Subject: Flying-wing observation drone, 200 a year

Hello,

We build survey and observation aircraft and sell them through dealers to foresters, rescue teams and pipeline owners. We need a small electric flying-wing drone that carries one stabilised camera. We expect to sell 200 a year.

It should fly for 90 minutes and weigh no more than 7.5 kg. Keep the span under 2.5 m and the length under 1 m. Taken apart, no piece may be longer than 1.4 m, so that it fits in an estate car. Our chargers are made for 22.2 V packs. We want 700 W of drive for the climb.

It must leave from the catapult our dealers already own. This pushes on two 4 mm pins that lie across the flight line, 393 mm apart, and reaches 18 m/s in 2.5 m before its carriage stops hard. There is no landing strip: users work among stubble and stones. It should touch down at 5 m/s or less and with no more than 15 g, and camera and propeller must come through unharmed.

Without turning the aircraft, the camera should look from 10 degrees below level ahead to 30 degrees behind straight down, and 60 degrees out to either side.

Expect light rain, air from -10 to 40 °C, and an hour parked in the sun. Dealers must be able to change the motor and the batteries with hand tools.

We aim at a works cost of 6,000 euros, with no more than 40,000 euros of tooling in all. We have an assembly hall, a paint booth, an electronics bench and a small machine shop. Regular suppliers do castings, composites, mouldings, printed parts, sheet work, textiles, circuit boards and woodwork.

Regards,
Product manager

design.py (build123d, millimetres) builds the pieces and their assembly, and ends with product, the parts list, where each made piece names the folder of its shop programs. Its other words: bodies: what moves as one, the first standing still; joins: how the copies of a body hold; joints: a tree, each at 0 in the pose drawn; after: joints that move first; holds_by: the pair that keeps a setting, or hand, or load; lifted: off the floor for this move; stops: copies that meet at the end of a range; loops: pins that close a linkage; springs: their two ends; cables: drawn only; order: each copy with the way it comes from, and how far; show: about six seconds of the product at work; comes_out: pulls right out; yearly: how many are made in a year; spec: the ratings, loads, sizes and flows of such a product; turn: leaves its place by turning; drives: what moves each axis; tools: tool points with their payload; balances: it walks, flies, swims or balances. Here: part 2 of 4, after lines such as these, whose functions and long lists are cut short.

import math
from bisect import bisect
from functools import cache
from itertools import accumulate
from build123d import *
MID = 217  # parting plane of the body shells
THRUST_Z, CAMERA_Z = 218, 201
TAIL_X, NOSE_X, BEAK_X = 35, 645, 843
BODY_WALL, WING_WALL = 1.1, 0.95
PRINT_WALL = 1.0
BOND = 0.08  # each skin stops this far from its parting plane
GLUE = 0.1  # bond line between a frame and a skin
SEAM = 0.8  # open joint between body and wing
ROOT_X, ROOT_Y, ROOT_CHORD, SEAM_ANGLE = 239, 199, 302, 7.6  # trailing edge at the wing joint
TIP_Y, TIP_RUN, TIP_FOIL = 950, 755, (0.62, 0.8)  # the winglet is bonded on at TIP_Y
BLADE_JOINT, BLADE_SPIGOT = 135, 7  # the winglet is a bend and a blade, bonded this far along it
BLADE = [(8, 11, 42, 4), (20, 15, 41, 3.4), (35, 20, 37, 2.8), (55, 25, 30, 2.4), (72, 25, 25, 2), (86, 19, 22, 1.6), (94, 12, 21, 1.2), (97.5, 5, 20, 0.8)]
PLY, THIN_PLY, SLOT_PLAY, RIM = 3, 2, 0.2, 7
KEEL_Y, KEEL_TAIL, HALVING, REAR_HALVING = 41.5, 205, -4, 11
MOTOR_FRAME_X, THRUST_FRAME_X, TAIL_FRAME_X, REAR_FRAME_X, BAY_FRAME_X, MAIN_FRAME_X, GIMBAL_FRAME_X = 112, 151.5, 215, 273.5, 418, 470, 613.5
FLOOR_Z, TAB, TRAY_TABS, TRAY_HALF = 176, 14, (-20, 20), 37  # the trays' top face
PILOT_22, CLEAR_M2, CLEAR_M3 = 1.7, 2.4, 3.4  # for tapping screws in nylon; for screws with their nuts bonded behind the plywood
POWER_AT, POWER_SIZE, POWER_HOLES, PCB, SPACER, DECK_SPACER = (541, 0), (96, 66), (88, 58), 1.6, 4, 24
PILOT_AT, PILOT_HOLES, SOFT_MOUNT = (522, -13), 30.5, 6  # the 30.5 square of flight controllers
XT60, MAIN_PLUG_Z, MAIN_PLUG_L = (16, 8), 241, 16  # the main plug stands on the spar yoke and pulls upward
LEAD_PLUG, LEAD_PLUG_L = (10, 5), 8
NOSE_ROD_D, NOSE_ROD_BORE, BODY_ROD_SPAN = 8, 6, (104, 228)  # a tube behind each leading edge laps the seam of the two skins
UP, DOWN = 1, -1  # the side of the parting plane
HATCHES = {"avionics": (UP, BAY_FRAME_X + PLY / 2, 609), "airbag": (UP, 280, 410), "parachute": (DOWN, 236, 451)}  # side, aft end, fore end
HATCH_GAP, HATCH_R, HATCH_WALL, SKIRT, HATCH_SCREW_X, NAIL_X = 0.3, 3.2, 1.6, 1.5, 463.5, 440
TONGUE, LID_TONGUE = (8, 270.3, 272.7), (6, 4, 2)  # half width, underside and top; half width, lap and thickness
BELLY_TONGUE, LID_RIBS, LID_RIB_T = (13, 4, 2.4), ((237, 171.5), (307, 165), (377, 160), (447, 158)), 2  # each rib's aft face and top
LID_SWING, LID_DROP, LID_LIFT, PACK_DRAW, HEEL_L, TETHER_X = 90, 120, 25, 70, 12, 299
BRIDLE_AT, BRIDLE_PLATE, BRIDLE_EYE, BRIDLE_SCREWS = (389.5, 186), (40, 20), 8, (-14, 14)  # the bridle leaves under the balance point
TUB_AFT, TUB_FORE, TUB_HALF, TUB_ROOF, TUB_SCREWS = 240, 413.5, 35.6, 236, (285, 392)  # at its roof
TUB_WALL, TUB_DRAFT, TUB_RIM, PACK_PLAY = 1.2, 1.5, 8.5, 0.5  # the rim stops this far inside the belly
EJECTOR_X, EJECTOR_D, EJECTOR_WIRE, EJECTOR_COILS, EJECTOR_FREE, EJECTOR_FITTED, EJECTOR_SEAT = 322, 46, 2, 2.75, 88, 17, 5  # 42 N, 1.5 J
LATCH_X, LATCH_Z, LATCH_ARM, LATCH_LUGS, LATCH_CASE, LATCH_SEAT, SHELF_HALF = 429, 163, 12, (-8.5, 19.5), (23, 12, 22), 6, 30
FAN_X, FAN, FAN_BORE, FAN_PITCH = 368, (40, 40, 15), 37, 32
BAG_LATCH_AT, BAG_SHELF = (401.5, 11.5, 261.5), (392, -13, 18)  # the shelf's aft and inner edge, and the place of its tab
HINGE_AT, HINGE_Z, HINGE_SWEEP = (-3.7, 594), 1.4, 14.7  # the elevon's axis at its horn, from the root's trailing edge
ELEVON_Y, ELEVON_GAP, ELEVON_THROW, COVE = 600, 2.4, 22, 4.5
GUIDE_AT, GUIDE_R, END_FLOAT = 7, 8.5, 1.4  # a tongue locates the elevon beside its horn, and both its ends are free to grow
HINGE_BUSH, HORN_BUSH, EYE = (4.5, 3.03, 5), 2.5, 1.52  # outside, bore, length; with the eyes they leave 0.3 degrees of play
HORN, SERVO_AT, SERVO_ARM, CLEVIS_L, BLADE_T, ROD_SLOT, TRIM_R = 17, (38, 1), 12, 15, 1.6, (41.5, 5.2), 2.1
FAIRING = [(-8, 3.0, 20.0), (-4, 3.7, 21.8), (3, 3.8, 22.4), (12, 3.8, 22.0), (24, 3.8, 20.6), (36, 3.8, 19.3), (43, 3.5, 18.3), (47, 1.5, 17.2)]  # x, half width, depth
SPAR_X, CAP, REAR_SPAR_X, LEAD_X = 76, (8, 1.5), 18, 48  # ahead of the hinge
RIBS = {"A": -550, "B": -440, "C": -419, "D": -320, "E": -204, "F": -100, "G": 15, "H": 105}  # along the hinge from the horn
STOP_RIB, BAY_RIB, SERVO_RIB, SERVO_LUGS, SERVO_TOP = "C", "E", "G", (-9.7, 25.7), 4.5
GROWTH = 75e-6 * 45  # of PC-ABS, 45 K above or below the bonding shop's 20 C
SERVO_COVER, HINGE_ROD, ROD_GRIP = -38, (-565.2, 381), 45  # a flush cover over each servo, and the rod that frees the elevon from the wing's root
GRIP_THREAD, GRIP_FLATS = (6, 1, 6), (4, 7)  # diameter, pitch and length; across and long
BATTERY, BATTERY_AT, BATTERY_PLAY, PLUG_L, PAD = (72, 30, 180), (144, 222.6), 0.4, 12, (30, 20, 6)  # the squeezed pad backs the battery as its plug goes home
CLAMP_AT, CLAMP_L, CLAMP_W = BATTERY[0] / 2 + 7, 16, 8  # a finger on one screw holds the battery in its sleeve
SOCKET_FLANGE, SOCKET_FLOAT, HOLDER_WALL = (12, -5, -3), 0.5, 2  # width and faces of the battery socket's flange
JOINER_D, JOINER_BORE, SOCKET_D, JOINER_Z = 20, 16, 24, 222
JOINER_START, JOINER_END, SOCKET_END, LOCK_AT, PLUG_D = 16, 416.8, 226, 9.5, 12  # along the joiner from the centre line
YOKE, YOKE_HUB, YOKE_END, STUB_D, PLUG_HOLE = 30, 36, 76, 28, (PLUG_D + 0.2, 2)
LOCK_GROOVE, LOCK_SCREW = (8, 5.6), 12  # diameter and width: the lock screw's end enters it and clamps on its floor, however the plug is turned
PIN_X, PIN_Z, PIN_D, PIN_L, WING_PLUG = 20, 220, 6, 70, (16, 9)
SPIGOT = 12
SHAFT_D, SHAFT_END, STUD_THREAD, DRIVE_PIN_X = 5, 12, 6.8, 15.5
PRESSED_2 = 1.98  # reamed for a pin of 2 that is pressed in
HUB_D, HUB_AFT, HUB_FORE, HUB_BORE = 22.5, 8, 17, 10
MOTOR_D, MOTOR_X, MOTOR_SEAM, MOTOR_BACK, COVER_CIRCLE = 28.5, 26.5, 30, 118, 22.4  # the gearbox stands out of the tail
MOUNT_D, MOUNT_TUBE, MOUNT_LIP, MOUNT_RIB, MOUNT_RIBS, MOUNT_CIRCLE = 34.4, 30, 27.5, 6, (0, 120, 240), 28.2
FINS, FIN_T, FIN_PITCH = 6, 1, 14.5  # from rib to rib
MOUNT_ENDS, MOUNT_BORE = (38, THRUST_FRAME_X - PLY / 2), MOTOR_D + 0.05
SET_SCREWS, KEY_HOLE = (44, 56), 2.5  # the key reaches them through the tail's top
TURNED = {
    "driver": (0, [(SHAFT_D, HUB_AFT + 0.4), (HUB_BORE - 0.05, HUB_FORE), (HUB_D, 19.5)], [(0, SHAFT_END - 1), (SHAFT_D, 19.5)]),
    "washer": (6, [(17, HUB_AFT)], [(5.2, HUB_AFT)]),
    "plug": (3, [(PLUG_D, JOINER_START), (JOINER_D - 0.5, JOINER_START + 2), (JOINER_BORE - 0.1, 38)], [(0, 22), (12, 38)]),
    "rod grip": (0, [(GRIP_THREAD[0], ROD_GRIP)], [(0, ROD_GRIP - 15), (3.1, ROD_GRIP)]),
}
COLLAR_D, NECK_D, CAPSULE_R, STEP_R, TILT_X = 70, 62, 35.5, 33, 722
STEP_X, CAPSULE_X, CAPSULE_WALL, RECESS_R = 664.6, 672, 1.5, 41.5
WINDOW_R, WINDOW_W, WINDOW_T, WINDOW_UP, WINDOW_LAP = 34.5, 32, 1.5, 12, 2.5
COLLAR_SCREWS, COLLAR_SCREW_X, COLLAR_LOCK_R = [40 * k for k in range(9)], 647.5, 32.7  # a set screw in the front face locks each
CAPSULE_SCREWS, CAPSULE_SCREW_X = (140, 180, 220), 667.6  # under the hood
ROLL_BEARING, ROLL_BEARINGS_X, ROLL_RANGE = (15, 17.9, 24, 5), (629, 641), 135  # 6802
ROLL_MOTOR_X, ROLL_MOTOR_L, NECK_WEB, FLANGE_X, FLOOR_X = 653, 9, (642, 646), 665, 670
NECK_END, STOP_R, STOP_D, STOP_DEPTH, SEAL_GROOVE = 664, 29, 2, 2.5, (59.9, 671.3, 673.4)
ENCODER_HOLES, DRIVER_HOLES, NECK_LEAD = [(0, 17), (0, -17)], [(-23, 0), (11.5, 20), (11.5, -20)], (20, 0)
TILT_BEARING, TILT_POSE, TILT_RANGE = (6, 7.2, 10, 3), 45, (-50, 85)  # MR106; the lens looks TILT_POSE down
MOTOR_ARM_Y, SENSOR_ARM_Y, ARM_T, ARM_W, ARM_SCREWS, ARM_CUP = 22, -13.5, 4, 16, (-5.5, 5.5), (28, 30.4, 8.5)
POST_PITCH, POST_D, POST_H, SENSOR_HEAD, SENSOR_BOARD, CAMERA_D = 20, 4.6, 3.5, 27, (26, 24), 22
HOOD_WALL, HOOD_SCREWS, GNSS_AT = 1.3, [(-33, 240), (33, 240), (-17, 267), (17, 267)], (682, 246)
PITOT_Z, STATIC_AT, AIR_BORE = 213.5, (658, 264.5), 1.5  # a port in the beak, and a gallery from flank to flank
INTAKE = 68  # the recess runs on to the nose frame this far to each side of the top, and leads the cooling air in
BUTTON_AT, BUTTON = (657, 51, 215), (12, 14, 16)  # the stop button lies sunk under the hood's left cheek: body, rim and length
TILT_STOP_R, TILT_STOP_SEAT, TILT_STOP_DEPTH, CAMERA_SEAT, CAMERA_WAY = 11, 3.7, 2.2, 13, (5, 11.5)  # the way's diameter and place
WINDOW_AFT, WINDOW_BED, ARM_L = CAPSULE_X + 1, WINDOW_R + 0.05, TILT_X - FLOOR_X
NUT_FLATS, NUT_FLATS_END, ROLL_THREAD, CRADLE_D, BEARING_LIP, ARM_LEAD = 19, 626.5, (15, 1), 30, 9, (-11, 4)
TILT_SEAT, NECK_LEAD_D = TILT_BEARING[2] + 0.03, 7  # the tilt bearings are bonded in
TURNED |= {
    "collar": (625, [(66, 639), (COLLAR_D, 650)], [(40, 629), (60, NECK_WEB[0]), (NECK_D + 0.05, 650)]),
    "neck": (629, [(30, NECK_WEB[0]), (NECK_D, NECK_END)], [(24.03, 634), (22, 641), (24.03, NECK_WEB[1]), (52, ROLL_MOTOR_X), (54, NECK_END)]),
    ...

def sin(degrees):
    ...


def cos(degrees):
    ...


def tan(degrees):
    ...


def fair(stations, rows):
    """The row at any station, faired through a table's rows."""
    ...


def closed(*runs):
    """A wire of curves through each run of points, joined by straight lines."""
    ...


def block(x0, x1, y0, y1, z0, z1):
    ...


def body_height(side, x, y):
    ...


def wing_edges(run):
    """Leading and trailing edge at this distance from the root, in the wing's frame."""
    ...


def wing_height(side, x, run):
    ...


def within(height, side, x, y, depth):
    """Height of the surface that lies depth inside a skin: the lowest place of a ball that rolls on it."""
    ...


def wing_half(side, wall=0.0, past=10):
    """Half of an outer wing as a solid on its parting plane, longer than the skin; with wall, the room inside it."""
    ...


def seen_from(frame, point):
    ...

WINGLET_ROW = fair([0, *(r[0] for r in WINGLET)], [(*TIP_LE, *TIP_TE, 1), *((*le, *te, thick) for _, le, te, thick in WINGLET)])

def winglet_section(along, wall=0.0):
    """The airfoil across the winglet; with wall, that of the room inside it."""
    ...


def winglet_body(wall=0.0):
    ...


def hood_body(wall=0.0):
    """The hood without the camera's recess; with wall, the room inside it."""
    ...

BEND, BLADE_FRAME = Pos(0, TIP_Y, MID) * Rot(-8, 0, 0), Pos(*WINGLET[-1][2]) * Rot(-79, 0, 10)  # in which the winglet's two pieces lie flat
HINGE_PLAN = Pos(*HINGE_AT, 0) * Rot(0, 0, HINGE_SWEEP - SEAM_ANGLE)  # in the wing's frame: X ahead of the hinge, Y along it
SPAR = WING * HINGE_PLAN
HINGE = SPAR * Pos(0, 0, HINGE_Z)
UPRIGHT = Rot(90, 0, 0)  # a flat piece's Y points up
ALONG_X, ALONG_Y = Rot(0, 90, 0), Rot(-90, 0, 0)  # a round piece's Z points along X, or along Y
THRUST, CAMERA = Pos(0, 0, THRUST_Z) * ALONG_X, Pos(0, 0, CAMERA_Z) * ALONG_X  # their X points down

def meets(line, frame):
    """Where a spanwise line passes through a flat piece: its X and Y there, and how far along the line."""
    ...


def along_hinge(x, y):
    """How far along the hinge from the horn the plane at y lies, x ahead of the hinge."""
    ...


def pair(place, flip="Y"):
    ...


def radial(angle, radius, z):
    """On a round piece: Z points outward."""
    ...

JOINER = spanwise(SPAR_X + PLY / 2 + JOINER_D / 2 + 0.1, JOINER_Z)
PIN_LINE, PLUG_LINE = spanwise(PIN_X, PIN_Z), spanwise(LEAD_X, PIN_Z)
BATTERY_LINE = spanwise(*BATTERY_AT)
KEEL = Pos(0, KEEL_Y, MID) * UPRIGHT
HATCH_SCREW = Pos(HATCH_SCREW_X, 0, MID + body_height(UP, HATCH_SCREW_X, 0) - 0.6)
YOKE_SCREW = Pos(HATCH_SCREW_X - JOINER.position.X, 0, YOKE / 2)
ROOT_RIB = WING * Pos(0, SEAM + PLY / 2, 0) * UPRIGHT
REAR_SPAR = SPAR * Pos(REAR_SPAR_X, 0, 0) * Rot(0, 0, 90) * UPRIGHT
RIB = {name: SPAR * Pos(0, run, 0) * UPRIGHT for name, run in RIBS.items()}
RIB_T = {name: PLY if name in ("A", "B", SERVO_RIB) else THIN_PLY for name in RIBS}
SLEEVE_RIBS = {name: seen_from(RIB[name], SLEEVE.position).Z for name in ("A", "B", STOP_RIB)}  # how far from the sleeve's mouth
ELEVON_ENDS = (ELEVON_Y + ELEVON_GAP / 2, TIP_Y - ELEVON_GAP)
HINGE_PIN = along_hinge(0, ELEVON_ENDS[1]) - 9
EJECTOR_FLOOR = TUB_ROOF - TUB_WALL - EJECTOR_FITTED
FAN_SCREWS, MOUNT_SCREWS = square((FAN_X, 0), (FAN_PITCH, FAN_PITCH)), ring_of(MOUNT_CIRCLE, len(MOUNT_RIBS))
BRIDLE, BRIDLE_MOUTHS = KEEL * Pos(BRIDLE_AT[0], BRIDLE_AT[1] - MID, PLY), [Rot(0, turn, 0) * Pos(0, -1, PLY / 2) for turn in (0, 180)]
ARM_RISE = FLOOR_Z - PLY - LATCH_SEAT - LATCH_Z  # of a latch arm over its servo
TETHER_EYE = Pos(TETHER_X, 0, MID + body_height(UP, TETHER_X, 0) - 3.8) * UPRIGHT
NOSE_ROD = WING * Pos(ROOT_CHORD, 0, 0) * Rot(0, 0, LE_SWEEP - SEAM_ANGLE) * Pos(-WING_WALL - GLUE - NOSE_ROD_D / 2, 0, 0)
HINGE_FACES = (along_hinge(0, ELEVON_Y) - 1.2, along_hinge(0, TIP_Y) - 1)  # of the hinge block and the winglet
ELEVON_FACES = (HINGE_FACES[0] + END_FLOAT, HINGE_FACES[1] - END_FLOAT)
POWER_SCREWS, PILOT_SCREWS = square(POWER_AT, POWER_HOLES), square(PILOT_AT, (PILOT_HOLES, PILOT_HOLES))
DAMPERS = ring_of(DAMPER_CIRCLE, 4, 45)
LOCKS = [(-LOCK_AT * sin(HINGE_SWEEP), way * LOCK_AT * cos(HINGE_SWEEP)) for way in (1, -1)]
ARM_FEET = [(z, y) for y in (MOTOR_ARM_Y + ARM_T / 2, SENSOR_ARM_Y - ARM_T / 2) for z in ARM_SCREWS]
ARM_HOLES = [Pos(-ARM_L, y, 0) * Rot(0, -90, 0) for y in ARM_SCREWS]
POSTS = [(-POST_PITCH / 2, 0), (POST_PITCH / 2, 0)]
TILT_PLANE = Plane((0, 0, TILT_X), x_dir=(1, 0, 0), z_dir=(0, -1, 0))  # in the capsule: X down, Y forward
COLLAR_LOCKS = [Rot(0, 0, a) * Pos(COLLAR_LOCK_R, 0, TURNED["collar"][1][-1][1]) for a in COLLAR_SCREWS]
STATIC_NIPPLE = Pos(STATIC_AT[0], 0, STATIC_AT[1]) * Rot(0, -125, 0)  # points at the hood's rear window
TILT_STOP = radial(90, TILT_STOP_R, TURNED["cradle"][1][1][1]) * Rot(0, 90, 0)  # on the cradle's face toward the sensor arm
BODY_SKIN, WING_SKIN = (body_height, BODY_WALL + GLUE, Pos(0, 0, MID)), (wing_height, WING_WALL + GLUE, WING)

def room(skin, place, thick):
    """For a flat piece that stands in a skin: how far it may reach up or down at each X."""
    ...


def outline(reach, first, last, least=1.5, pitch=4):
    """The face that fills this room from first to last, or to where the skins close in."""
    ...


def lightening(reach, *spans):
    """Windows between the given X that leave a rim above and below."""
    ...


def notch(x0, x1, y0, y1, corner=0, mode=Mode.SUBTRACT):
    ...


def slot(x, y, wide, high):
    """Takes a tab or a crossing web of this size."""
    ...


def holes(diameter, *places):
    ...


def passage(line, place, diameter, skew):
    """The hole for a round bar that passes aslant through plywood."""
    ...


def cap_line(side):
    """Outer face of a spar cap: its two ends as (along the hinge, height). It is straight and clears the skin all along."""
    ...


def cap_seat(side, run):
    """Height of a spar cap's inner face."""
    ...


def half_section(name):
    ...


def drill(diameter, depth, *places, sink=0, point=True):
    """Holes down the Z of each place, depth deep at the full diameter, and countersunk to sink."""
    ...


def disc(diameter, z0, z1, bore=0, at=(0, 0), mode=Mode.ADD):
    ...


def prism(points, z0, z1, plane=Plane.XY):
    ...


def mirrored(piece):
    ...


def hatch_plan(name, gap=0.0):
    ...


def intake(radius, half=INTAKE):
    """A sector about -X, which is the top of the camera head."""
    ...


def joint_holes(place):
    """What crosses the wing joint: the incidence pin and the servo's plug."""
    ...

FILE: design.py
def make_tub_tray():
    """The parachute's tub hangs under it, and the airbag lies on it."""
    aft, fore, half = REAR_FRAME_X + PLY / 2, BAY_FRAME_X - PLY / 2, KEEL_Y - PLY / 2 - GLUE
    with BuildPart() as part:
        with BuildSketch():
            notch(aft, fore, -half, half, mode=Mode.ADD)
            notch(aft - PLY, fore + PLY, -TAB / 2, TAB / 2, mode=Mode.ADD)
            holes(CLEAR_M3, *((x, 0) for x in TUB_SCREWS), *FAN_SCREWS)
            holes(FAN_BORE - 2, (FAN_X, 0))
        extrude(amount=PLY / 2, both=True)
    return part.part


def make_latch_shelf():
    aft, fore = BAY_FRAME_X + PLY / 2, MAIN_FRAME_X - PLY / 2
    with BuildPart() as part:
        with BuildSketch():
            notch(aft, fore, -SHELF_HALF, SHELF_HALF, mode=Mode.ADD)
            for y in TRAY_TABS:
                notch(aft - PLY, aft, y - TAB / 2, y + TAB / 2, mode=Mode.ADD)
            slot(LATCH_X, sum(LATCH_LUGS) / 2, LATCH_CASE[1], LATCH_CASE[0])
            holes(CLEAR_M2, *((LATCH_X, y) for y in LATCH_LUGS))
        extrude(amount=PLY / 2, both=True)
    return part.part


def make_airbag_shelf():
    """Carries the servo of the airbag's latch, in the corner of the bay frame and the left keel web."""
    (x, y, _), (aft, inner, tab), fore = BAG_LATCH_AT, BAG_SHELF, BAY_FRAME_X - PLY / 2
    with BuildPart() as part:
        with BuildSketch():
            notch(aft, fore, inner, KEEL_Y - PLY / 2 - GLUE, mode=Mode.ADD)
            notch(fore, fore + PLY, tab - TAB / 2, tab + TAB / 2, mode=Mode.ADD)
            slot(x, y - sum(LATCH_LUGS) / 2, LATCH_CASE[1], LATCH_CASE[0])
            holes(CLEAR_M2, *((x, y - lug) for lug in LATCH_LUGS))
        extrude(amount=PLY / 2, both=True)
    return part.part


def make_deck():
    """Stands over the power board and carries the autopilot and two radios."""
    with BuildPart() as part:
        with BuildSketch():
            with Locations(POWER_AT):
                RectangleRounded(*POWER_SIZE, 3)
            holes(CLEAR_M3, *POWER_SCREWS, *PILOT_SCREWS)
            holes(24, PILOT_AT)
            notch(507, 575, POWER_SIZE[1] / 2 - 3, 50, 2)  # for the leads from below
        extrude(amount=PLY / 2, both=True)
    return part.part


def yoke_plan(end):
    """Half of the yoke's outline as far as end, about the point where the joiners meet."""
    corner = [(Rot(0, 0, HINGE_SWEEP) * Pos(x, end, 0)).position for x in (YOKE / 2, -YOKE / 2)]
    front, apex = MAIN_FRAME_X - PLY / 2 - JOINER.position.X, YOKE / 2 / cos(HINGE_SWEEP)
    return [(front, (apex - front) / tan(HINGE_SWEEP)), *((p.X, p.Y) for p in corner), (-apex - 2.5, 2.5 / tan(HINGE_SWEEP))]


def make_spar_yoke():
    """Its round stubs pass through the keel webs and hold each socket over two and a half diameters."""
    half = yoke_plan(YOKE_HUB)
    with BuildPart() as part:
        with BuildSketch():
            Polygon(*half, *((x, -y) for x, y in half[::-1]), align=None)
        extrude(amount=YOKE / 2, both=True)
        mouths = pair(Rot(0, 0, HINGE_SWEEP) * Pos(0, YOKE_END, 0) * ALONG_Y)
        with Locations(*mouths):
            disc(STUB_D, YOKE_HUB - YOKE_END - 1, 0)
        drill(SOCKET_D + 0.1, YOKE_END - JOINER_START, *mouths, sink=SOCKET_D + 1.1, point=False)
        drill(PLUG_HOLE[0], YOKE_END - PLUG_HOLE[1], *mouths, point=False)
        drill(5, YOKE / 2, *(Pos(*p, YOKE / 2) for p in LOCKS), point=False)
        drill(4, 8.5, YOKE_SCREW)
    return part.part


def make_joiner_plug():
    neck, wide = LOCK_GROOVE
    with BuildPart() as part:
        revolve(half_section("plug"), Axis.Z)
        disc(PLUG_D + 1, LOCK_AT - wide / 2, LOCK_AT + wide / 2, neck, mode=Mode.SUBTRACT)
    return part.part


def make_socket_holder():
    """The battery socket's flange floats in its groove; the body rib closes the open end."""
    (x, y), (wide, back, front) = (size / 2 + SOCKET_FLOAT for size in XT60), SOCKET_FLANGE
    groove = wide / 2 + SOCKET_FLOAT
    with BuildPart() as part:
        add(block(-x - HOLDER_WALL, x, -groove - HOLDER_WALL, groove + HOLDER_WALL, back - 3, -0.6))
        add(block(-x, x, -y, y, -PLUG_L, 0), mode=Mode.SUBTRACT)
        add(block(-x, x, -groove, groove, back - 0.15, front + 0.15), mode=Mode.SUBTRACT)
    return part.part


# ---- Hatches, parachute and airbag
def hatch_panel(name):
    """A piece of the spine or belly, with a ledge that lies on each keel web and a skirt inside it."""
    reach, wires, (side, aft, fore) = room(BODY_SKIN, KEEL, PLY), [], HATCHES[name]
    inner, outer = KEEL_Y - PLY / 2 - 0.2, KEEL_Y + 0.3
    for k in range(9):
        x = aft + (fore - aft) * k / 8
        seat = reach(side, x) + 0.08
        top = [(x, y := outer * j / 10, MID + side * body_height(side, x, y)) for j in range(-10, 11)]
        under = [(x, y := (inner - SKIRT) * j / 10, MID + side * within(body_height, side, x, y, HATCH_WALL)) for j in range(10, -11, -1)]
        ledge = [(y, MID + side * h) for y, h in ((outer, seat), (inner, seat), (inner, seat - 3), (inner - SKIRT, seat - 3))]
        wires.append(closed(top, *([(x, y, z)] for y, z in ledge), under, *([(x, -y, z)] for y, z in ledge[::-1])))
    add(Solid.make_loft(wires))
    extrude(hatch_plan(name, HATCH_GAP), 400, dir=(0, 0, 1), mode=Mode.INTERSECT)


def crown(side, x, y=0):
    """A height within the wall of the spine or belly."""
    return MID + side * within(body_height, side, x, y, BODY_WALL / 2)


def make_avionics_hatch():
    """Its tongue goes into the gimbal frame, and one flush screw draws its pillar down on the spar yoke."""
    half, under, top = TONGUE
    root, tip, foot = HATCHES["avionics"][2] - 1.5, GIMBAL_FRAME_X + 1, JOINER_Z + YOKE / 2 - HATCH_SCREW.position.Z
    x, z = NAIL_X, crown(UP, NAIL_X, half + 1.5)
    with BuildPart() as part:
        hatch_panel("avionics")
        add(prism([(root - 12, crown(UP, root - 12, half)), (root - 3, under), (tip, under), (tip, top - 0.8), (tip - 1, top), (root, top), (root, crown(UP, root, half))], -half, half, Plane.XZ))
        with Locations(HATCH_SCREW):
            disc(8, foot, -0.5)
            disc(13, -4.5, -0.6)
        drill(4.4, -foot, HATCH_SCREW, sink=9.1)
        add(block(x - 4.5, x + 8.5, -half - 1.5, half + 1.5, z - 5, z - 0.2))
        nail = [(x, z + 3), (x, z - 1.2), (x - 3, z - 1.2), (x - 3, z - 3.6), (x + 3, z - 3.6), (x + 7, z), (x + 7, z + 3)]
        add(prism(nail, -half, half, Plane.XZ), mode=Mode.SUBTRACT)  # a blind recess with a lip for a fingernail
    return part.part


def lid(name, tongue, heel):
    """A hatch that swings off a short tongue under the shell aft; its ledges are cut back there by heel, to clear the keel webs."""
    (side, aft, _), (half, lap, thick), reach = HATCHES[name], tongue, room(BODY_SKIN, KEEL, PLY)
    root, tip = aft + 1.5, aft - lap
    near = MID + side * within(body_height, side, tip, half, BODY_WALL + 2 * GLUE)
    far = near - side * thick
    hatch_panel(name)
    add(prism([(root + 12, crown(side, root + 12, half)), (root + 3, far), (tip, far), (tip, near), (root, near), (root, crown(side, root, half))], -half, half, Plane.XZ))
    relief = [(aft, MID), (aft, MID + side * (reach(side, aft) + heel)), (aft + HEEL_L, MID + side * (reach(side, aft + HEEL_L) + 2 * GLUE)), (aft + HEEL_L, MID)]
    for way in (1, -1):
        add(prism(relief, way * (KEEL_Y - PLY / 2 - GLUE), way * 50, Plane.XZ), mode=Mode.SUBTRACT)


def lid_ribs(grow=0.0):
    return [block(x - grow, x + LID_RIB_T + grow, -KEEL_Y, KEEL_Y, 140, top + grow) for x, top in LID_RIBS]


def make_parachute_hatch():
    """A hook hangs on the latch arm in front. Unlatched, the hatch is pushed open by the pack, and leaves with it on a tether."""
    post, lip, aft, half = LATCH_X + LATCH_ARM + 3.5, LATCH_Z + 0.1, HATCHES["parachute"][1], BELLY_TONGUE[0]
    inside = bay_room("parachute", HATCH_WALL / 2)
    with BuildPart() as part:
        lid("parachute", BELLY_TONGUE, 1.5)
        root = [(x, crown(DOWN, x, half)) for x in (aft + 1.5, aft + 13.5)]
        add(prism([*root, *((x, 140) for x, _ in root[::-1])], -half, half, Plane.XZ) & inside)  # the tongue's root reaches down to the curved wall
        for rib in lid_ribs():
            add(rib & inside)
        hook = [(post - 9, crown(DOWN, post - 9, 7)), (post, lip - 7), (post, lip), (post - 8, lip), (post - 8, lip + 3), (post + 3, lip + 3), (post + 3, crown(DOWN, post + 3, 7))]
        add(prism(hook, -7, 7, Plane.XZ))
        for way in (1, -1):  # ramps on which the latch arm draws the hatch home
            add(prism([(way * 3, lip), (way * 8, lip + 1.8), (way * 8, lip)], post - 8, post, Plane.YZ), mode=Mode.SUBTRACT)
        drill(2.5, 14, Pos(post - 1, 7, lip - 11) * ALONG_Y, point=False)  # for the tether
    return part.part


def make_airbag_hatch():
    """A hook catches under the latch arm from the side. Unlatched, the hatch gives way to the bag and stays tied to it."""
    x, y, z = BAG_LATCH_AT
    post, lip, top = y - LATCH_ARM - 3.5, z + ARM_RISE - 0.1, crown(UP, x - 6, 7)
    with BuildPart() as part:
        lid("airbag", LID_TONGUE, 0.5)
        hook = [(post, top), (post, lip), (post + 8, lip), (post + 8, lip - 3), (post - 3, lip - 3), (post - 3, top)]
        add(prism(hook, x - 6, x + 6, Plane.YZ))
        add(prism([(x + 2, lip), (x + 7, lip - 1.8), (x + 7, lip)], -post - 8, -post, Plane.XZ), mode=Mode.SUBTRACT)  # the ramp for the latch arm
        with Locations(TETHER_EYE):
            disc(6.5, -1.5, 1.5, 2.5)
    return part.part


def bay_room(name, depth):
    """The room behind a hatch, from depth inside the skin to past the parting plane."""
    (side, aft, fore), half, wires = HATCHES[name], KEEL_Y - PLY, []
    for k in range(9):
        x = aft + (fore - aft) * k / 8
        dome = [(x, y := half * j / 10, MID + side * within(body_height, side, x, y, depth)) for j in range(-10, 11)]
        wires.append(closed(dome, [(x, half, MID - side * 25)], [(x, -half, MID - side * 25)]))
    return Solid.make_loft(wires)


def tub_shape(inset, top, mode=Mode.ADD):
    """The tub's outside, or what lies inset from it, from top down; it widens toward the belly."""
    with BuildSketch(Plane.XY.offset(top), mode=Mode.PRIVATE) as plan:
        notch(TUB_AFT + inset, TUB_FORE - inset, inset - TUB_HALF, TUB_HALF - inset, 5 - inset, Mode.ADD)
    extrude(plan.sketch, -100, taper=-TUB_DRAFT, mode=mode)


def make_parachute_tub():
    """The ejector's spring stays on the boss under its roof. With the pack gone, the airbag's fan breathes through it."""
    (x, z), (long, high), seat = BRIDLE_AT, BRIDLE_PLATE, EJECTOR_D - 2 * EJECTOR_WIRE - 2 * GLUE
    with BuildPart() as part:
        tub_shape(0, TUB_ROOF)
        add(bay_room("parachute", TUB_RIM), mode=Mode.INTERSECT)
        tub_shape(TUB_WALL, TUB_ROOF - TUB_WALL, Mode.SUBTRACT)
        disc(seat, TUB_ROOF - TUB_WALL - EJECTOR_SEAT, TUB_ROOF - TUB_WALL, seat - 2 * TUB_WALL, (EJECTOR_X, 0))
        drill(CLEAR_M3, 2, *(Pos(screw, 0, TUB_ROOF) for screw in TUB_SCREWS))
        drill(7, 2, *(Pos(*p, TUB_ROOF) for p in FAN_SCREWS))
        drill(FAN_BORE - 2, 2, Pos(FAN_X, 0, TUB_ROOF), point=False)
        add(block(x - long / 2 - 1, x + long / 2 + 1, -50, 50, 140, z + high / 2 + 1), mode=Mode.SUBTRACT)  # the bridle's plates lie flush here
    return part.part


def ejector_blank(grow=0.0):
    """The ejector plate's outside."""
    inset, top = TUB_WALL + PACK_PLAY + 1 - grow, TUB_ROOF - TUB_WALL - PACK_PLAY
    with BuildPart(mode=Mode.PRIVATE) as blank:
        with BuildSketch(Plane.XY.offset(top)):
            notch(TUB_AFT + inset, TUB_FORE - inset, inset - TUB_HALF, TUB_HALF - inset, 5 + grow, Mode.ADD)
        extrude(amount=-PRINT_WALL)
        disc(EJECTOR_D + 2 + 2 * (PRINT_WALL + grow), EJECTOR_FLOOR - TUB_WALL, top, at=(EJECTOR_X, 0))
    return blank.part


def make_ejector_plate():
    """Bonded to the crown of the parachute's bag, it spreads the push of the spring in its cup, and leaves with the pack."""
    with BuildPart() as part:
        add(ejector_blank())
        disc(EJECTOR_D + 2, EJECTOR_FLOOR, TUB_ROOF, at=(EJECTOR_X, 0), mode=Mode.SUBTRACT)
        disc(EJECTOR_D - 12, EJECTOR_FLOOR - 2, TUB_ROOF, at=(EJECTOR_X, 0), mode=Mode.SUBTRACT)
        drill(7, 4, *(Pos(x, 0, TUB_ROOF) for x in TUB_SCREWS))
    return part.part


def make_ejector_spring():
    return make_ring(EJECTOR_D, EJECTOR_D - 2 * EJECTOR_WIRE, EJECTOR_FITTED)

def make_bridle_plate():
    """A leg of the bridle is hitched round the bar under its eye, from inside the parachute's bay; Z points into the bay."""
    with BuildPart() as part:
        with BuildSketch():
            RectangleRounded(*BRIDLE_PLATE, 4)
        extrude(amount=PLY / 2, both=True)
        drill(BRIDLE_EYE, PLY, *BRIDLE_MOUTHS, sink=BRIDLE_EYE + 1.6, point=False)
        drill(CLEAR_M3, PLY, *(Pos(x, 0, PLY / 2) for x in BRIDLE_SCREWS), sink=6.8, point=False)
    return part.part


# ---- Propeller drive
def mount_plan():
    """The extruded section: a tube with fins, and three ribs that go on inward as lobes. The top rib takes the set screws."""
    fins = [rib + 60 + FIN_PITCH * (k - (FINS - 1) / 2) for rib in MOUNT_RIBS for k in range(FINS)]
    with BuildSketch(mode=Mode.PRIVATE) as plan:
        Circle(MOUNT_TUBE / 2)
        for angles, thick in ((fins, FIN_T), (MOUNT_RIBS, MOUNT_RIB)):
            with Locations(*(Rot(0, 0, angle) * Pos(MOUNT_D / 2, 0) for angle in angles)):
                Rectangle(MOUNT_D - MOUNT_LIP, thick)
        Circle(MOUNT_D / 2, mode=Mode.INTERSECT)
        Circle(MOUNT_LIP / 2, mode=Mode.SUBTRACT)
        with Locations(*MOUNT_SCREWS):
            Circle(MOUNT_RIB / 2 - 0.1)
        fillet(plan.vertices().filter_by(lambda v: math.hypot(v.X, v.Y) > MOUNT_LIP / 2 - 0.1), 0.4)
    return plan.sketch_local.face()


def make_motor_mount():
    """The motor slides in from behind, as far as the lobes, which take its thrust."""
    aft, fore = MOUNT_ENDS
    with BuildPart() as part:
        extrude(Pos(0, 0, aft) * mount_plan(), fore - aft, dir=(0, 0, 1))
        drill(MOUNT_BORE, MOTOR_BACK - aft, Pos(0, 0, aft) * Rot(180, 0, 0), sink=MOUNT_BORE + 0.6, point=False)
        drill(3, 5, *(radial(0, MOUNT_D / 2, x) for x in SET_SCREWS), point=False)
        drill(3, 8, *(Pos(*p, fore) for p in MOUNT_SCREWS))
    return part.part


def make_propeller_driver():
    """The nut clamps the hub between the driver's own stud and flange; the pin carries torque only."""
    with BuildPart() as part:
        revolve(half_section("driver"), Axis.Z)
        drill(PRESSED_2, HUB_BORE, radial(0, HUB_BORE / 2, DRIVE_PIN_X))
    return part.part


def make_propeller_washer():
    with BuildPart() as part:
        revolve(half_section("washer"), Axis.Z)
    return part.part


def make_propeller():
    row = fair([r[0] for r in BLADE], BLADE)
    wires = []
    for k in range(15):
        r, chord, angle, thick = row(BLADE[0][0] + (BLADE[-1][0] - BLADE[0][0]) * sin(90 * (k / 14) ** 1.2 * 0.9) / sin(81))
        face = [(chord / 2 * cos(t), 0, thick / 2 * sin(t) * (1 + 0.3 * cos(t))) for t in range(0, 361, 20)]
        wires.append(Pos(0, r, (HUB_AFT + HUB_FORE) / 2) * Rot(0, -angle, 0) * closed(face[:10], face[9:]))
    with BuildPart() as part:
        disc(HUB_D, HUB_AFT, HUB_FORE)
        with PolarLocations(0, 2):
            add(Solid.make_loft(wires))
        disc(HUB_BORE, HUB_AFT, HUB_FORE, mode=Mode.SUBTRACT)
        add(block(-8.5, 8.5, -1.03, 1.03, DRIVE_PIN_X - 1.2, HUB_FORE), mode=Mode.SUBTRACT)  # takes the drive pin
    return part.part


# ---- Outer wing
def in_wing(x, run):
    point = (HINGE_PLAN * Pos(x, run, 0)).position
    return point.X, point.Y


def servo_opening(gap=0.0):
    """Its edges lie on the rear spar, the spar cap and the servo's rib."""
    with BuildSketch(mode=Mode.PRIVATE) as plan:
        notch(REAR_SPAR_X + gap, SPAR_X - gap, SERVO_COVER + gap, RIBS[SERVO_RIB] - gap, HATCH_R - gap, Mode.ADD)
    return HINGE_PLAN * plan.sketch_local.face()


def skin_plan(side):
    """What is left of a wing skin after trimming, in the wing's frame."""
    with BuildSketch(mode=Mode.PRIVATE) as plan:
        root = [seen_from(HINGE_PLAN, (x, SEAM, 0)) for x in (-30, ROOT_CHORD + 10)]
        cut = [(x, along_hinge(x, y)) for x, y in ((170, TIP_Y - 0.1), (COVE, TIP_Y - 0.1), (COVE, ELEVON_Y - ELEVON_GAP / 2), (-80, ELEVON_Y - ELEVON_GAP / 2))]
        Polygon(*((p.X, p.Y) for p in root), *cut, align=None)
        fillet(plan.vertices().sort_by_distance((*cut[2], 0))[0], TRIM_R)
        if side == DOWN:
            notch(-5, ROD_SLOT[0], -ROD_SLOT[1] / 2, ROD_SLOT[1] / 2, TRIM_R)
    return HINGE_PLAN * plan.sketch_local.face()


@cache
def make_wing_skin(side):
    with BuildPart() as part:
        add(wing_half(side))
        extrude(Pos(0, 0, side * BOND) * skin_plan(side), 50, dir=(0, 0, side), mode=Mode.INTERSECT)
        add(wing_half(side, WING_WALL), mode=Mode.SUBTRACT)
        if side == UP:
            extrude(servo_opening(), 50, dir=(0, 0, 1), mode=Mode.SUBTRACT)
    return part.part


def make_left_upper_skin():
    return make_wing_skin(UP)


def make_left_lower_skin():
    return make_wing_skin(DOWN)


def make_right_upper_skin():
    return mirrored(make_wing_skin(UP))


def make_right_lower_skin():
    return mirrored(make_wing_skin(DOWN))


@cache
def make_left_servo_cover():
    with BuildPart() as part:
        extrude(servo_opening(0.15), 50, dir=(0, 0, 1))
        add(wing_half(UP), mode=Mode.INTERSECT)
        add(wing_half(UP, WING_WALL), mode=Mode.SUBTRACT)
    return part.part


def make_right_servo_cover():
    return mirrored(make_left_servo_cover())


def battery_window(place, around, skew=0):
    x, z, _ = meets(BATTERY_LINE, place)
    wide, high = (BATTERY[0] + 2 * around) / cos(skew) + PLY * tan(skew), BATTERY[1] + 2 * around
    notch(x - wide / 2, x + wide / 2, z - high / 2, z + high / 2, 5 + around)


def make_battery_sleeve():
    """Four corner rails between three bands, with a flared mouth on z = 0, where the battery's case ends."""
    wide, high, long = BATTERY[0] + BATTERY_PLAY, BATTERY[1] + BATTERY_PLAY, SLEEVE_RIBS[STOP_RIB] - THIN_PLY / 2 - 2.5 * GLUE
    with BuildPart() as part:
        for wall, length in ((PRINT_WALL, long), (2.5 * PRINT_WALL, 4)):
            with BuildSketch():
                RectangleRounded(wide + 2 * wall, high + 2 * wall, 5.2 + wall)
            extrude(amount=length)
        add(block(wide / 2, CLAMP_AT + 4.5, -4.5, 4.5, 0, 9))
        with BuildSketch():
            RectangleRounded(wide, high, 5.2)
        extrude(amount=long, mode=Mode.SUBTRACT)
        chamfer(part.faces().sort_by(Axis.Z)[0].inner_wires()[0].edges(), 1.2)
        for first, last in ((12, SLEEVE_RIBS["A"] - 6), (SLEEVE_RIBS["A"] + 6, SLEEVE_RIBS["B"] - 6)):
            for plane, half in ((Plane.XZ, wide / 2 - 10), (Plane.YZ, high / 2 - 10)):
                with BuildSketch(plane):
                    notch(-half, half, first, last, 4.5, Mode.ADD)
                extrude(amount=50, both=True, mode=Mode.SUBTRACT)
        drill(4, 6.5, Pos(CLAMP_AT, 0, 0) * Rot(180, 0, 0), point=False)
    return part.part


def make_battery_clamp():
    """With its screw eased, it swings off the battery."""
    with BuildPart() as part:
        with BuildSketch():
            SlotCenterPoint((-CLAMP_L / 2, 0), (0, 0), CLAMP_W)
            holes(CLEAR_M3, (0, 0))
        extrude(amount=PLY / 2, both=True)
    return part.part


def make_root_rib():
    reach = room(WING_SKIN, ROOT_RIB, PLY)
    with BuildPart() as part:
        with BuildSketch():
            add(outline(reach, 0, ROOT_CHORD))
            passage(JOINER, ROOT_RIB, JOINER_D, HINGE_SWEEP - SEAM_ANGLE)
            joint_holes(ROOT_RIB)
            battery_window(ROOT_RIB, 1, HINGE_SWEEP - SEAM_ANGLE)
            x, z, _ = meets(BATTERY_LINE, ROOT_RIB)
            notch(x, x + CLAMP_AT + 6, z - 5, z + 5, 4)  # the key reaches the battery's clamp here,
            notch(54, 80, -4, 7, 4)  # and pliers the hinge rod's grip
        extrude(amount=PLY / 2, both=True)
    return part.part


def halving(name):
    """Height at which a rib and the spar web cross over."""
    return meets(JOINER, RIB[name])[1] + 7 if name in "AB" else 2


def make_rib(name):
    run, reach = RIBS[name], room(WING_SKIN, RIB[name], RIB_T[name])
    nose = max(x for x in range(100, 260) if reach(DOWN, x) > 1)
    with BuildPart() as part:
        with BuildSketch():
            add(outline(reach, REAR_SPAR_X + THIN_PLY / 2 if run > RIBS[BAY_RIB] else -80, nose + 2))
            slot(SPAR_X, halving(name) - 50, PLY, 100)
            for side in (UP, DOWN):
                slot(SPAR_X, cap_seat(side, run) + side * 5, CAP[0], 10)
            x, z, _ = meets(NOSE_ROD, RIB[name])
            with Locations((x + 5, z)):
                SlotOverall(10 + NOSE_ROD_D + 0.6, NOSE_ROD_D + SLOT_PLAY, mode=Mode.SUBTRACT)
            if name in "AB":
                x, z, _ = meets(JOINER, RIB[name])
                holes(JOINER_D + 0.15, (x, z))
                notch(SPAR_X, x, z - 7, z + 7)
                battery_window(RIB[name], BATTERY_PLAY / 2 + PRINT_WALL + GLUE)
            if name == "A":
                holes(PIN_D + 0.1, meets(PIN_LINE, RIB[name])[:2])
            if name == SERVO_RIB:
                x, z = SERVO_AT[0], SERVO_AT[1] + HINGE_Z
                slot(x + 8, z, 30, 10)
                holes(CLEAR_M2, *((x + lug, z) for lug in SERVO_LUGS))
                slot(LEAD_X + 8, z + 11, *(side + 0.4 for side in LEAD_PLUG))  # passes the servo's plug
            else:
                lightening(reach, (30, SPAR_X - 10))
            if run > RIBS[STOP_RIB]:
                front = SPAR_X + 11
                lightening(reach, *([(front, (front + nose) / 2 - 12), ((front + nose) / 2 - 5, nose - 18)] if nose - front > 90 else [(front, nose - 16)]))
            if run <= RIBS[BAY_RIB]:
                holes(3.4, (0, HINGE_Z))
        extrude(amount=RIB_T[name] / 2, both=True)
    return part.part


def make_rib_a():
    return make_rib("A")


def make_rib_b():
    return make_rib("B")


def make_rib_c():
    return make_rib("C")


def make_rib_d():
    return make_rib("D")


def make_rib_e():
    return make_rib("E")


def make_rib_f():
    return make_rib("F")


def make_rib_g():
    return make_rib("G")


def make_rib_h():
    return make_rib("H")


def make_spar_web():
    (a, _), (b, _) = cap_line(UP)
    with BuildPart() as part:
        with BuildSketch():
            Polygon(*((s, cap_seat(side, s) - side * 0.05) for side, s in ((DOWN, a), (DOWN, b), (UP, b), (UP, a))), align=None)
            for name, run in RIBS.items():
                slot(run, halving(name) + 50, RIB_T[name] + round(2 * GROWTH * (run - RIBS["A"]), 1), 100)
            for s in (-380, -290, -250, -170, -135, -65, -25, 45, 75):
                with Locations((s, (cap_seat(UP, s) + cap_seat(DOWN, s)) / 2)):
                    Circle((cap_seat(UP, s) - cap_seat(DOWN, s)) / 2 - RIM, mode=Mode.SUBTRACT)
        extrude(amount=PLY / 2, both=True)
    return part.part


def make_rear_spar():
    with BuildPart() as part:
        with BuildSketch():
            add(outline(room(WING_SKIN, REAR_SPAR, THIN_PLY), RIBS[BAY_RIB] + RIB_T[BAY_RIB] / 2, along_hinge(REAR_SPAR_X + THIN_PLY / 2, TIP_Y) - 0.2, pitch=40))
            notch(-3.2, 3.2, -30, -7.5, 2)
            slot(GUIDE_AT, HINGE_Z, THIN_PLY, 6)
        extrude(amount=THIN_PLY / 2, both=True)
    return part.part


def make_elevon_guide():
    """Stands in the rear spar and reaches into a groove in the elevon's nose; X from the hinge."""
    with BuildPart() as part:
        with BuildSketch():
            notch(GUIDE_R + 0.5, REAR_SPAR_X + THIN_PLY / 2, -3, 3, mode=Mode.ADD)
            notch(REAR_SPAR_X - 4, REAR_SPAR_X - THIN_PLY / 2, -7, 7, mode=Mode.ADD)
        extrude(amount=THIN_PLY / 2, both=True)
    return part.part


def make_rod_grip():
    """Bonded on the hinge rod, it screws into a nut on rib A."""
    across_flats, long = GRIP_FLATS
    with BuildPart() as part:
        revolve(half_section("rod grip"), Axis.Z)
        for way in (1, -1):
            add(block(-5, 5, way * across_flats / 2, way * 5, 0, long), mode=Mode.SUBTRACT)
    return part.part


def bush_seat(place):
    drill(HINGE_BUSH[0] + 0.05, HINGE_BUSH[2], place, sink=HINGE_BUSH[0] + 0.6, point=False)


def bay_end(y):
    """A flat piece's place along the flight line at y, upright in the wing, with its X from the hinge."""
    return SPAR * Pos(0, along_hinge(0, y), 0) * Rot(0, 0, -HINGE_SWEEP) * UPRIGHT


@cache
def make_left_hinge_block():
    """Closes the elevon's bay inboard and carries the hinge rod; in the hinge's frame."""
    place, rib = bay_end(ELEVON_Y - ELEVON_GAP / 2 - 1), RIBS[BAY_RIB] + RIB_T[BAY_RIB] / 2
    with BuildPart() as part:
        extrude(HINGE.inverse() * place * outline(room(WING_SKIN, place, 2), -80, REAR_SPAR_X - 1.5), 1, both=True)
        with Locations(ALONG_Y):
            disc(12, rib, along_hinge(6, ELEVON_Y - 2))
            disc(8, rib, HINGE_FACES[0])
        add(prism([(-6, rib), (-6, along_hinge(-6, ELEVON_Y - 2)), (-36, along_hinge(-36, ELEVON_Y - 2)), (-36, rib)], -1, 1))
        with Locations(ALONG_Y):
            disc(8, HINGE_FACES[0], 0, mode=Mode.SUBTRACT)
        drill(3.4, 9, Pos(0, HINGE_FACES[0], 0) * ALONG_Y)
        bush_seat(Pos(0, HINGE_FACES[0], 0) * ALONG_Y)
    return part.part


def make_right_hinge_block():
    return mirrored(make_left_hinge_block())


def elevon_section(y, wall=0.0):
    """In the hinge's frame: a round nose, and the wing's own surface behind it."""
    def surface(side, x):
        return wing_height(side, *in_wing(x, along_hinge(x, y))) - side * HINGE_Z
    te = -40
    for _ in range(8):
        u, run = in_wing(te, along_hinge(te, y))
        te += wing_edges(run)[1] - u
    nose, runs = min(surface(side, 0) for side in (UP, DOWN)) * cos(10) - 0.15 - wall, []
    start, end = -nose * sin(10), te + 7 * wall
    for side in (UP, DOWN):
        step = surface(side, start) - 1.04 * wall - nose * cos(10)
        xs = [end + (start - end) * (1 - k / 14) ** (1 if wall else 3) for k in range(15)]
        runs.append([(x, side * (surface(side, x) - 1.04 * wall - step * ((x - end) / (start - end)) ** 2)) for x in xs])
    if not wall:
        runs[0][-1] = runs[1][-1] = (te, -HINGE_Z)
    runs = [runs[0], runs[1][::-1], [(nose * cos(a), nose * sin(a)) for a in range(-100, 101, 20)]]
    return closed(*([(x, along_hinge(x, y), z) for x, z in run] for run in runs))


@cache
def make_left_elevon():
    inner, outer = ELEVON_ENDS
    with BuildPart() as part:
        add(Solid.make_loft([elevon_section(y) for y in (inner, (inner + outer) / 2, outer)]))
        for bay in ((inner + 1.5, SPAR.position.Y - 2), (SPAR.position.Y + 2, outer - 1.5)):
            add(Solid.make_loft([elevon_section(y, PRINT_WALL) for y in bay], ruled=True), mode=Mode.SUBTRACT)
        ends = ELEVON_FACES
        with Locations(ALONG_Y):
            disc(7, ends[0], ends[0] + 14)
            disc(2 * GUIDE_R + 5, GUIDE_AT - 2.5, GUIDE_AT + 2.5)
            disc(7, ends[1] - 11, ends[1])
            disc(8.6, ends[1], ends[1] + 3, mode=Mode.SUBTRACT)
        groove = Solid.make_cylinder(2 * GUIDE_R, THIN_PLY + 0.2).cut(Solid.make_cylinder(GUIDE_R, THIN_PLY + 0.2)) & block(0, 20, -8.5, 8.5, 0, 5)
        add(Pos(0, GUIDE_AT - THIN_PLY / 2 - 0.1, 0) * ALONG_Y * groove, mode=Mode.SUBTRACT)
        drill(3.4, sum(HINGE_ROD) + END_FLOAT - ends[0], Pos(0, ends[0], 0) * Rot(90, 0, 0), point=False)
        bush_seat(Pos(0, ends[0], 0) * Rot(90, 0, 0))
        drill(3.05, ends[1] - HINGE_PIN, Pos(0, ends[1], 0) * ALONG_Y, point=False)
        drill(6, 6, Pos(-16, along_hinge(-16, inner) - 1, 0) * Rot(90, 0, 0), Pos(-14, along_hinge(-14, outer) + 1, 0) * ALONG_Y)  # let the powder out
        with BuildSketch(Plane.XZ):
            Polygon((-6, -9.5), (-2.4, -HORN), (2.4, -HORN), (3, -9.5), align=None)
            with Locations((0, -HORN)):
                Circle(2.4)
            holes(HORN_BUSH + 0.05, (0, -HORN))
        extrude(amount=BLADE_T / 2, both=True)
    return part.part


def make_right_elevon():
    return mirrored(make_left_elevon())


def fairing_body(wall=0.0):
    wires, rows = [], [(FAIRING[0][0] - 1, *FAIRING[2][1:]), *((x, *FAIRING[2][1:]) for x, _, _ in FAIRING[1:2]), *FAIRING[2:-1]] if wall else FAIRING
    for x, half, deep in rows:
        half, deep = half - wall, deep - wall * 0.85
        belly = [(x, half * cos(t), 0.7 * half * (1 - sin(t) ** 0.7) - deep) for t in range(0, 181, 15)]
        wires.append(closed(belly, [(x, -half, -8)], [(x, half, -8)]))
    return Solid.make_loft(wires)


@cache
def make_left_fairing():
    with BuildPart() as part:
        add(fairing_body())
        add(fairing_body(PRINT_WALL), mode=Mode.SUBTRACT)
        add(Pos(0, 0, -HINGE_Z) * HINGE_PLAN.inverse() * wing_half(DOWN, -0.08), mode=Mode.SUBTRACT)
        add(prism([(COVE, 0), (COVE, -13.2), (-10, -16), (-10, 0)], -6, 6, Plane.XZ), mode=Mode.SUBTRACT)  # lets the elevon go down
    return part.part


def make_right_fairing():
    return mirrored(make_left_fairing())


def blade_joint():
    """The plane between the winglet's bend and its blade, with Z toward the tip, and the way in which the blade slides on."""
    row, on = WINGLET_ROW(BLADE_JOINT), WINGLET_ROW(BLADE_JOINT - BLADE_SPIGOT)
    way, section = (Vector(row[:3]) + Vector(row[3:6]) - Vector(on[:3]) - Vector(on[3:6])).normalized(), Face(winglet_section(BLADE_JOINT))
    normal = section.normal_at()
    return Plane(section.center(), z_dir=normal * math.copysign(1, normal.dot(way))), way


@cache
def make_left_winglet_bend():
    place, inboard = bay_end(TIP_Y + 1), -Plane(HINGE).y_dir
    reach = room(WING_SKIN, bay_end(TIP_Y - 1), 2)
    spar = SPAR_X / cos(HINGE_SWEEP)
    with BuildPart() as part:
        add(winglet_body())
        add(winglet_body(PRINT_WALL), mode=Mode.SUBTRACT)
        split(bisect_by=blade_joint()[0].offset(-GLUE), keep=Keep.BOTTOM)
        for first, last in ((REAR_SPAR_X + 2.5, spar - CAP[0] / 2 - 0.4), (spar + CAP[0] / 2 + 0.4, 150)):  # tongues beside the spar
            extrude(place * outline(reach, first, last), SPIGOT + 1, dir=inboard)
            hollow = outline(lambda side, s: reach(side, s) - 1.6, first + 1.6, last - 1.6, least=3)
            extrude(Pos(-inboard * 4) * place * hollow, SPIGOT + 6, dir=inboard, mode=Mode.SUBTRACT)
        face = HINGE_FACES[1]
        with Locations(HINGE * ALONG_Y):
            disc(8, face, face + 11)
        drill(3.4, 8, HINGE * Pos(0, face, 0) * Rot(90, 0, 0))
        bush_seat(HINGE * Pos(0, face, 0) * Rot(90, 0, 0))
        add(BEND.inverse() * part.part, mode=Mode.REPLACE)
    return part.part


@cache
def make_left_winglet_blade():
    joint, way = blade_joint()
    with BuildPart() as part:
        add(winglet_body())
        split(bisect_by=joint, keep=Keep.TOP)
        add(winglet_body(PRINT_WALL).split(joint.offset(2)), mode=Mode.SUBTRACT)
        extrude(Pos(way * 0.5) * Face(winglet_section(BLADE_JOINT, PRINT_WALL + 0.3)), BLADE_SPIGOT, dir=-way)  # spigot
        extrude(Pos(way * 3) * Face(winglet_section(BLADE_JOINT, 3 * PRINT_WALL)), BLADE_SPIGOT + 4, dir=-way, mode=Mode.SUBTRACT)
        add(BLADE_FRAME.inverse() * part.part, mode=Mode.REPLACE)
    return part.part


def make_right_winglet_bend():
    return mirrored(make_left_winglet_bend())


def make_right_winglet_blade():
    return mirrored(make_left_winglet_blade())


# ---- Hood and camera head
def recess(grow=0.0):
    """The room in which the capsule rolls."""
    r = RECESS_R + grow
    nose = [(r, TILT_X), (r - 1.5, TILT_X + 14), (r - 6, TILT_X + 28 + grow / 2), (r - 15, TILT_X + 38 + grow), (15, TILT_X + 42.5 + grow), (0, TILT_X + 43 + grow)]
    rear = [(0, NOSE_X - 5), (COLLAR_D / 2 + 1.5 + grow, NOSE_X - 5), (COLLAR_D / 2 + 1.5 + grow, 660 - grow), (r, 660 - grow)]
    section = closed([(a, 0, b) for a, b in nose], *([(a, 0, b)] for a, b in rear))
    duct = Solid.extrude(Pos(0, 0, NOSE_X - 5) * intake(r - 0.1, INTAKE + 2 * grow), (0, 0, 25))
    return CAMERA * (Solid.revolve(Face(section), 360, Axis.Z) + duct)


def make_hood():
    boss = Solid.make_cylinder(BUTTON[1] / 2 + 1.3, 20, Plane((*BUTTON_AT[:2], BUTTON_AT[2] - 16)))
    gallery = Solid.make_cylinder(2, 140, Plane((STATIC_AT[0], -70, STATIC_AT[1]), z_dir=(0, 1, 0)))
    with BuildPart() as part:
        add(hood_body())
        add(hood_body(HOOD_WALL).cut(recess(HOOD_WALL)).cut(boss, gallery), mode=Mode.SUBTRACT)
        add(recess(), mode=Mode.SUBTRACT)
        add(block(NOSE_X, NOSE_X + 5, -21, 21, GNSS_AT[1], 260), mode=Mode.SUBTRACT)
        add(block(GNSS_AT[0] - 15, GNSS_AT[0] + 15, -9, 9, CAMERA_Z + RECESS_R + 0.3, GNSS_AT[1]))
        seats = [Pos(NOSE_X, y, z) * Rot(0, -90, 0) for y, z in HOOD_SCREWS]
        with Locations(*seats):
            disc(8, -8, 0)
        drill(4, 6.5, *seats, point=False)
        drill(BUTTON[0] + 0.1, 5, Pos(BUTTON_AT) * Rot(180, 0, 0), point=False)
        disc(BUTTON[1] + 0.3, BUTTON_AT[2] - 15, BUTTON_AT[2], at=BUTTON_AT[:2], mode=Mode.SUBTRACT)
        with Locations(STATIC_NIPPLE):
            disc(3, 0, 10)
            disc(AIR_BORE, 0, 10, mode=Mode.SUBTRACT)
        drill(AIR_BORE + 0.3, 140, Pos(STATIC_AT[0], 70, STATIC_AT[1]) * ALONG_Y)
        drill(TURNED["pitot port"][1][1][0] + 0.1, 16, Pos(BEAK_X, 0, PITOT_Z) * ALONG_X, point=False)
    return part.part


def make_pitot_port():
    """Its hose is drawn out through the beak and pushed on; then it is set into its seat in silicone."""
    with BuildPart() as part:
        revolve(half_section("pitot port"), Axis.Z)
    return part.part


def make_collar():
    with BuildPart() as part:
        revolve(half_section("collar"), Axis.Z)
        drill(3, 5, *(Pos(*p, 629) for p in DAMPERS), point=False)
        drill(1.8, 5, *(radial(a, COLLAR_D / 2, COLLAR_SCREW_X) for a in COLLAR_SCREWS), sink=3.6)
        drill(1.6, 2.5, *COLLAR_LOCKS, point=False)
    return part.part


def stop_slot(radius, first, last):
    """The arc in which a stop pin runs from the first angle to the last."""
    spare = math.degrees(0.1 / radius)
    with BuildSketch(mode=Mode.PRIVATE) as plan:
        SlotArc(Edge.make_three_point_arc(*((radius * cos(a), radius * sin(a)) for a in (first + spare, (first + last) / 2, last - spare))), STOP_D + 0.3)
    return plan.sketch_local.face()


def roll_slot():
    return stop_slot(STOP_R, -ROLL_RANGE, ROLL_RANGE)


def tilt_slot():
    return stop_slot(TILT_STOP_R, *(270 - TILT_POSE - end for end in TILT_RANGE[::-1]))


def make_neck():
    with BuildPart() as part:
        revolve(half_section("neck"), Axis.Z)
        drill(2, 5, *(Pos(*p, NECK_WEB[1]) for p in ENCODER_HOLES + DRIVER_HOLES), point=False)
        drill(NECK_LEAD_D, 5, Pos(*NECK_LEAD, NECK_WEB[1]), point=False)
        drill(1.6, 6, *(radial(a, NECK_D / 2, COLLAR_SCREW_X) for a in COLLAR_SCREWS), point=False)
        extrude(Pos(0, 0, NECK_END) * roll_slot(), STOP_DEPTH, dir=(0, 0, -1), mode=Mode.SUBTRACT)
    return part.part


def make_roll_shaft():
    with BuildPart() as part:
        revolve(half_section("roll shaft"), Axis.Z)
        disc(NECK_D + 1, *SEAL_GROOVE[1:], SEAL_GROOVE[0], mode=Mode.SUBTRACT)
        drill(2.2, FLOOR_X - FLANGE_X, *(Pos(*p, FLANGE_X) * Rot(180, 0, 0) for p in ARM_FEET), sink=4.5, point=False)
        drill(PRESSED_2, 3, Pos(STOP_R, 0, FLANGE_X) * Rot(180, 0, 0))
        drill(2, 6.5, *(radial(a, NECK_D / 2, CAPSULE_SCREW_X) for a in CAPSULE_SCREWS))
    return part.part


def make_roll_spacer():
    with BuildPart() as part:
        revolve(half_section("roll spacer"), Axis.Z)
    return part.part


def make_roll_nut():
    with BuildPart() as part:
        revolve(half_section("roll nut"), Axis.Z)
        for way in (1, -1):
            add(block(-12, 12, way * NUT_FLATS / 2, way * 15, 620, NUT_FLATS_END), mode=Mode.SUBTRACT)
    return part.part

def arm_plan(head):
    with BuildSketch(mode=Mode.PRIVATE) as plan:
        notch(-ARM_L, 0, -ARM_W / 2, ARM_W / 2, mode=Mode.ADD)
        Circle(head / 2)
        if head > ARM_W:
            fillet(plan.vertices().filter_by_position(Axis.X, -head / 2, -1), 3.5)
        notch(12 - ARM_L, -20, -3.5, 3.5, 3.2)
    return plan.sketch_local.face()


def make_motor_arm():
    """Z points inward from the arm's outer face."""
    with BuildPart() as part:
        extrude(arm_plan(ARM_CUP[1]), ARM_T, dir=(0, 0, 1))
        disc(ARM_CUP[1], ARM_T, ARM_T + ARM_CUP[2], ARM_CUP[0] + 0.05)
        disc(TILT_SEAT, ARM_T - TILT_BEARING[3], ARM_T, mode=Mode.SUBTRACT)
        disc(BEARING_LIP, 0, ARM_T, mode=Mode.SUBTRACT)
        disc(ARM_LEAD[1], 0, ARM_T, at=(ARM_LEAD[0], 0), mode=Mode.SUBTRACT)  # the motor's leads
        drill(2, 7, *(Pos(0, 0, ARM_T / 2) * p for p in ARM_HOLES))
    return part.part


def make_sensor_arm():
    """Z points outward from the arm's inner face."""
    with BuildPart() as part:
        extrude(arm_plan(SENSOR_HEAD), ARM_T, dir=(0, 0, 1))
        for post in POSTS:
            disc(POST_D, ARM_T, ARM_T + POST_H, at=post)
        disc(TILT_SEAT, 0, TILT_BEARING[3], mode=Mode.SUBTRACT)
        disc(BEARING_LIP, 0, ARM_T, mode=Mode.SUBTRACT)
        extrude(tilt_slot(), TILT_STOP_DEPTH, dir=(0, 0, 1), mode=Mode.SUBTRACT)
        drill(2, ARM_T + POST_H, *(Pos(*p, ARM_T + POST_H) for p in POSTS))
        drill(2, 7, *(Pos(0, 0, ARM_T / 2) * p for p in ARM_HOLES))
    return part.part


def make_cradle():
    with BuildPart() as part:
        revolve(half_section("cradle"), Axis.Z)
        drill(CAMERA_D + 0.05, 32, radial(0, CRADLE_D / 2, 0), point=False)
        add(block(CAMERA_SEAT, CRADLE_D, -CRADLE_D, CRADLE_D, -CRADLE_D, CRADLE_D), mode=Mode.SUBTRACT)  # seats the lens
        drill(CAMERA_WAY[0], CRADLE_D / 2 + 2, radial(180, CRADLE_D / 2, CAMERA_WAY[1]), point=False)  # from the camera's back to the trunnion's bore
        drill(3, 6, radial(90, CRADLE_D / 2, 0), point=False)
        drill(PRESSED_2, TILT_STOP_SEAT, TILT_STOP)
    return part.part


def capsule_body(wall=0.0):
    """A round capsule with a flat band for the window, wrapped round the tilt axis; Z along the roll axis, X down."""
    r, flat, half = CAPSULE_R - wall, WINDOW_R - wall, WINDOW_W / 2 + 1 - wall / 3
    touch = math.degrees(math.atan2(half, flat) + math.acos(r / math.hypot(half, flat)))
    side = [(r * cos(a), r * sin(a)) for a in (touch, (touch + 90) / 2, 90)]
    other = [(x, -y) for x, y in side]
    section = Face(Wire([Edge.make_three_point_arc(*side), Edge.make_line(side[2], other[2]), Edge.make_three_point_arc(*other[::-1]),
                         *Wire.make_polygon([other[0], (flat, -half), (flat, half), side[0]], close=False).edges()]))
    with BuildPart(mode=Mode.PRIVATE) as body:
        extrude([section, Rot(0, 0, 180) * section], TILT_X - CAPSULE_X - 2.5 * wall, dir=(0, 0, -1))
        revolve(section, Axis((0, 0, 0), (0, -1, 0)), 180)
    return Pos(0, 0, TILT_X) * body.part


def inner_arc(inner, outer, angle):
    """Part of a ring about the tilt axis, from straight down toward the tail, as far as it lies inside the capsule."""
    with BuildSketch(TILT_PLANE, mode=Mode.PRIVATE) as arc:
        Circle(outer)
        Circle(inner, mode=Mode.SUBTRACT)
        Polygon((0, 0), (90 * cos(angle), -90 * sin(angle)), (90, 0), align=None, mode=Mode.INTERSECT)
        notch(0, WINDOW_R - 0.5, CAPSULE_X - TILT_X, 1, mode=Mode.INTERSECT)
    return arc.sketch.face()
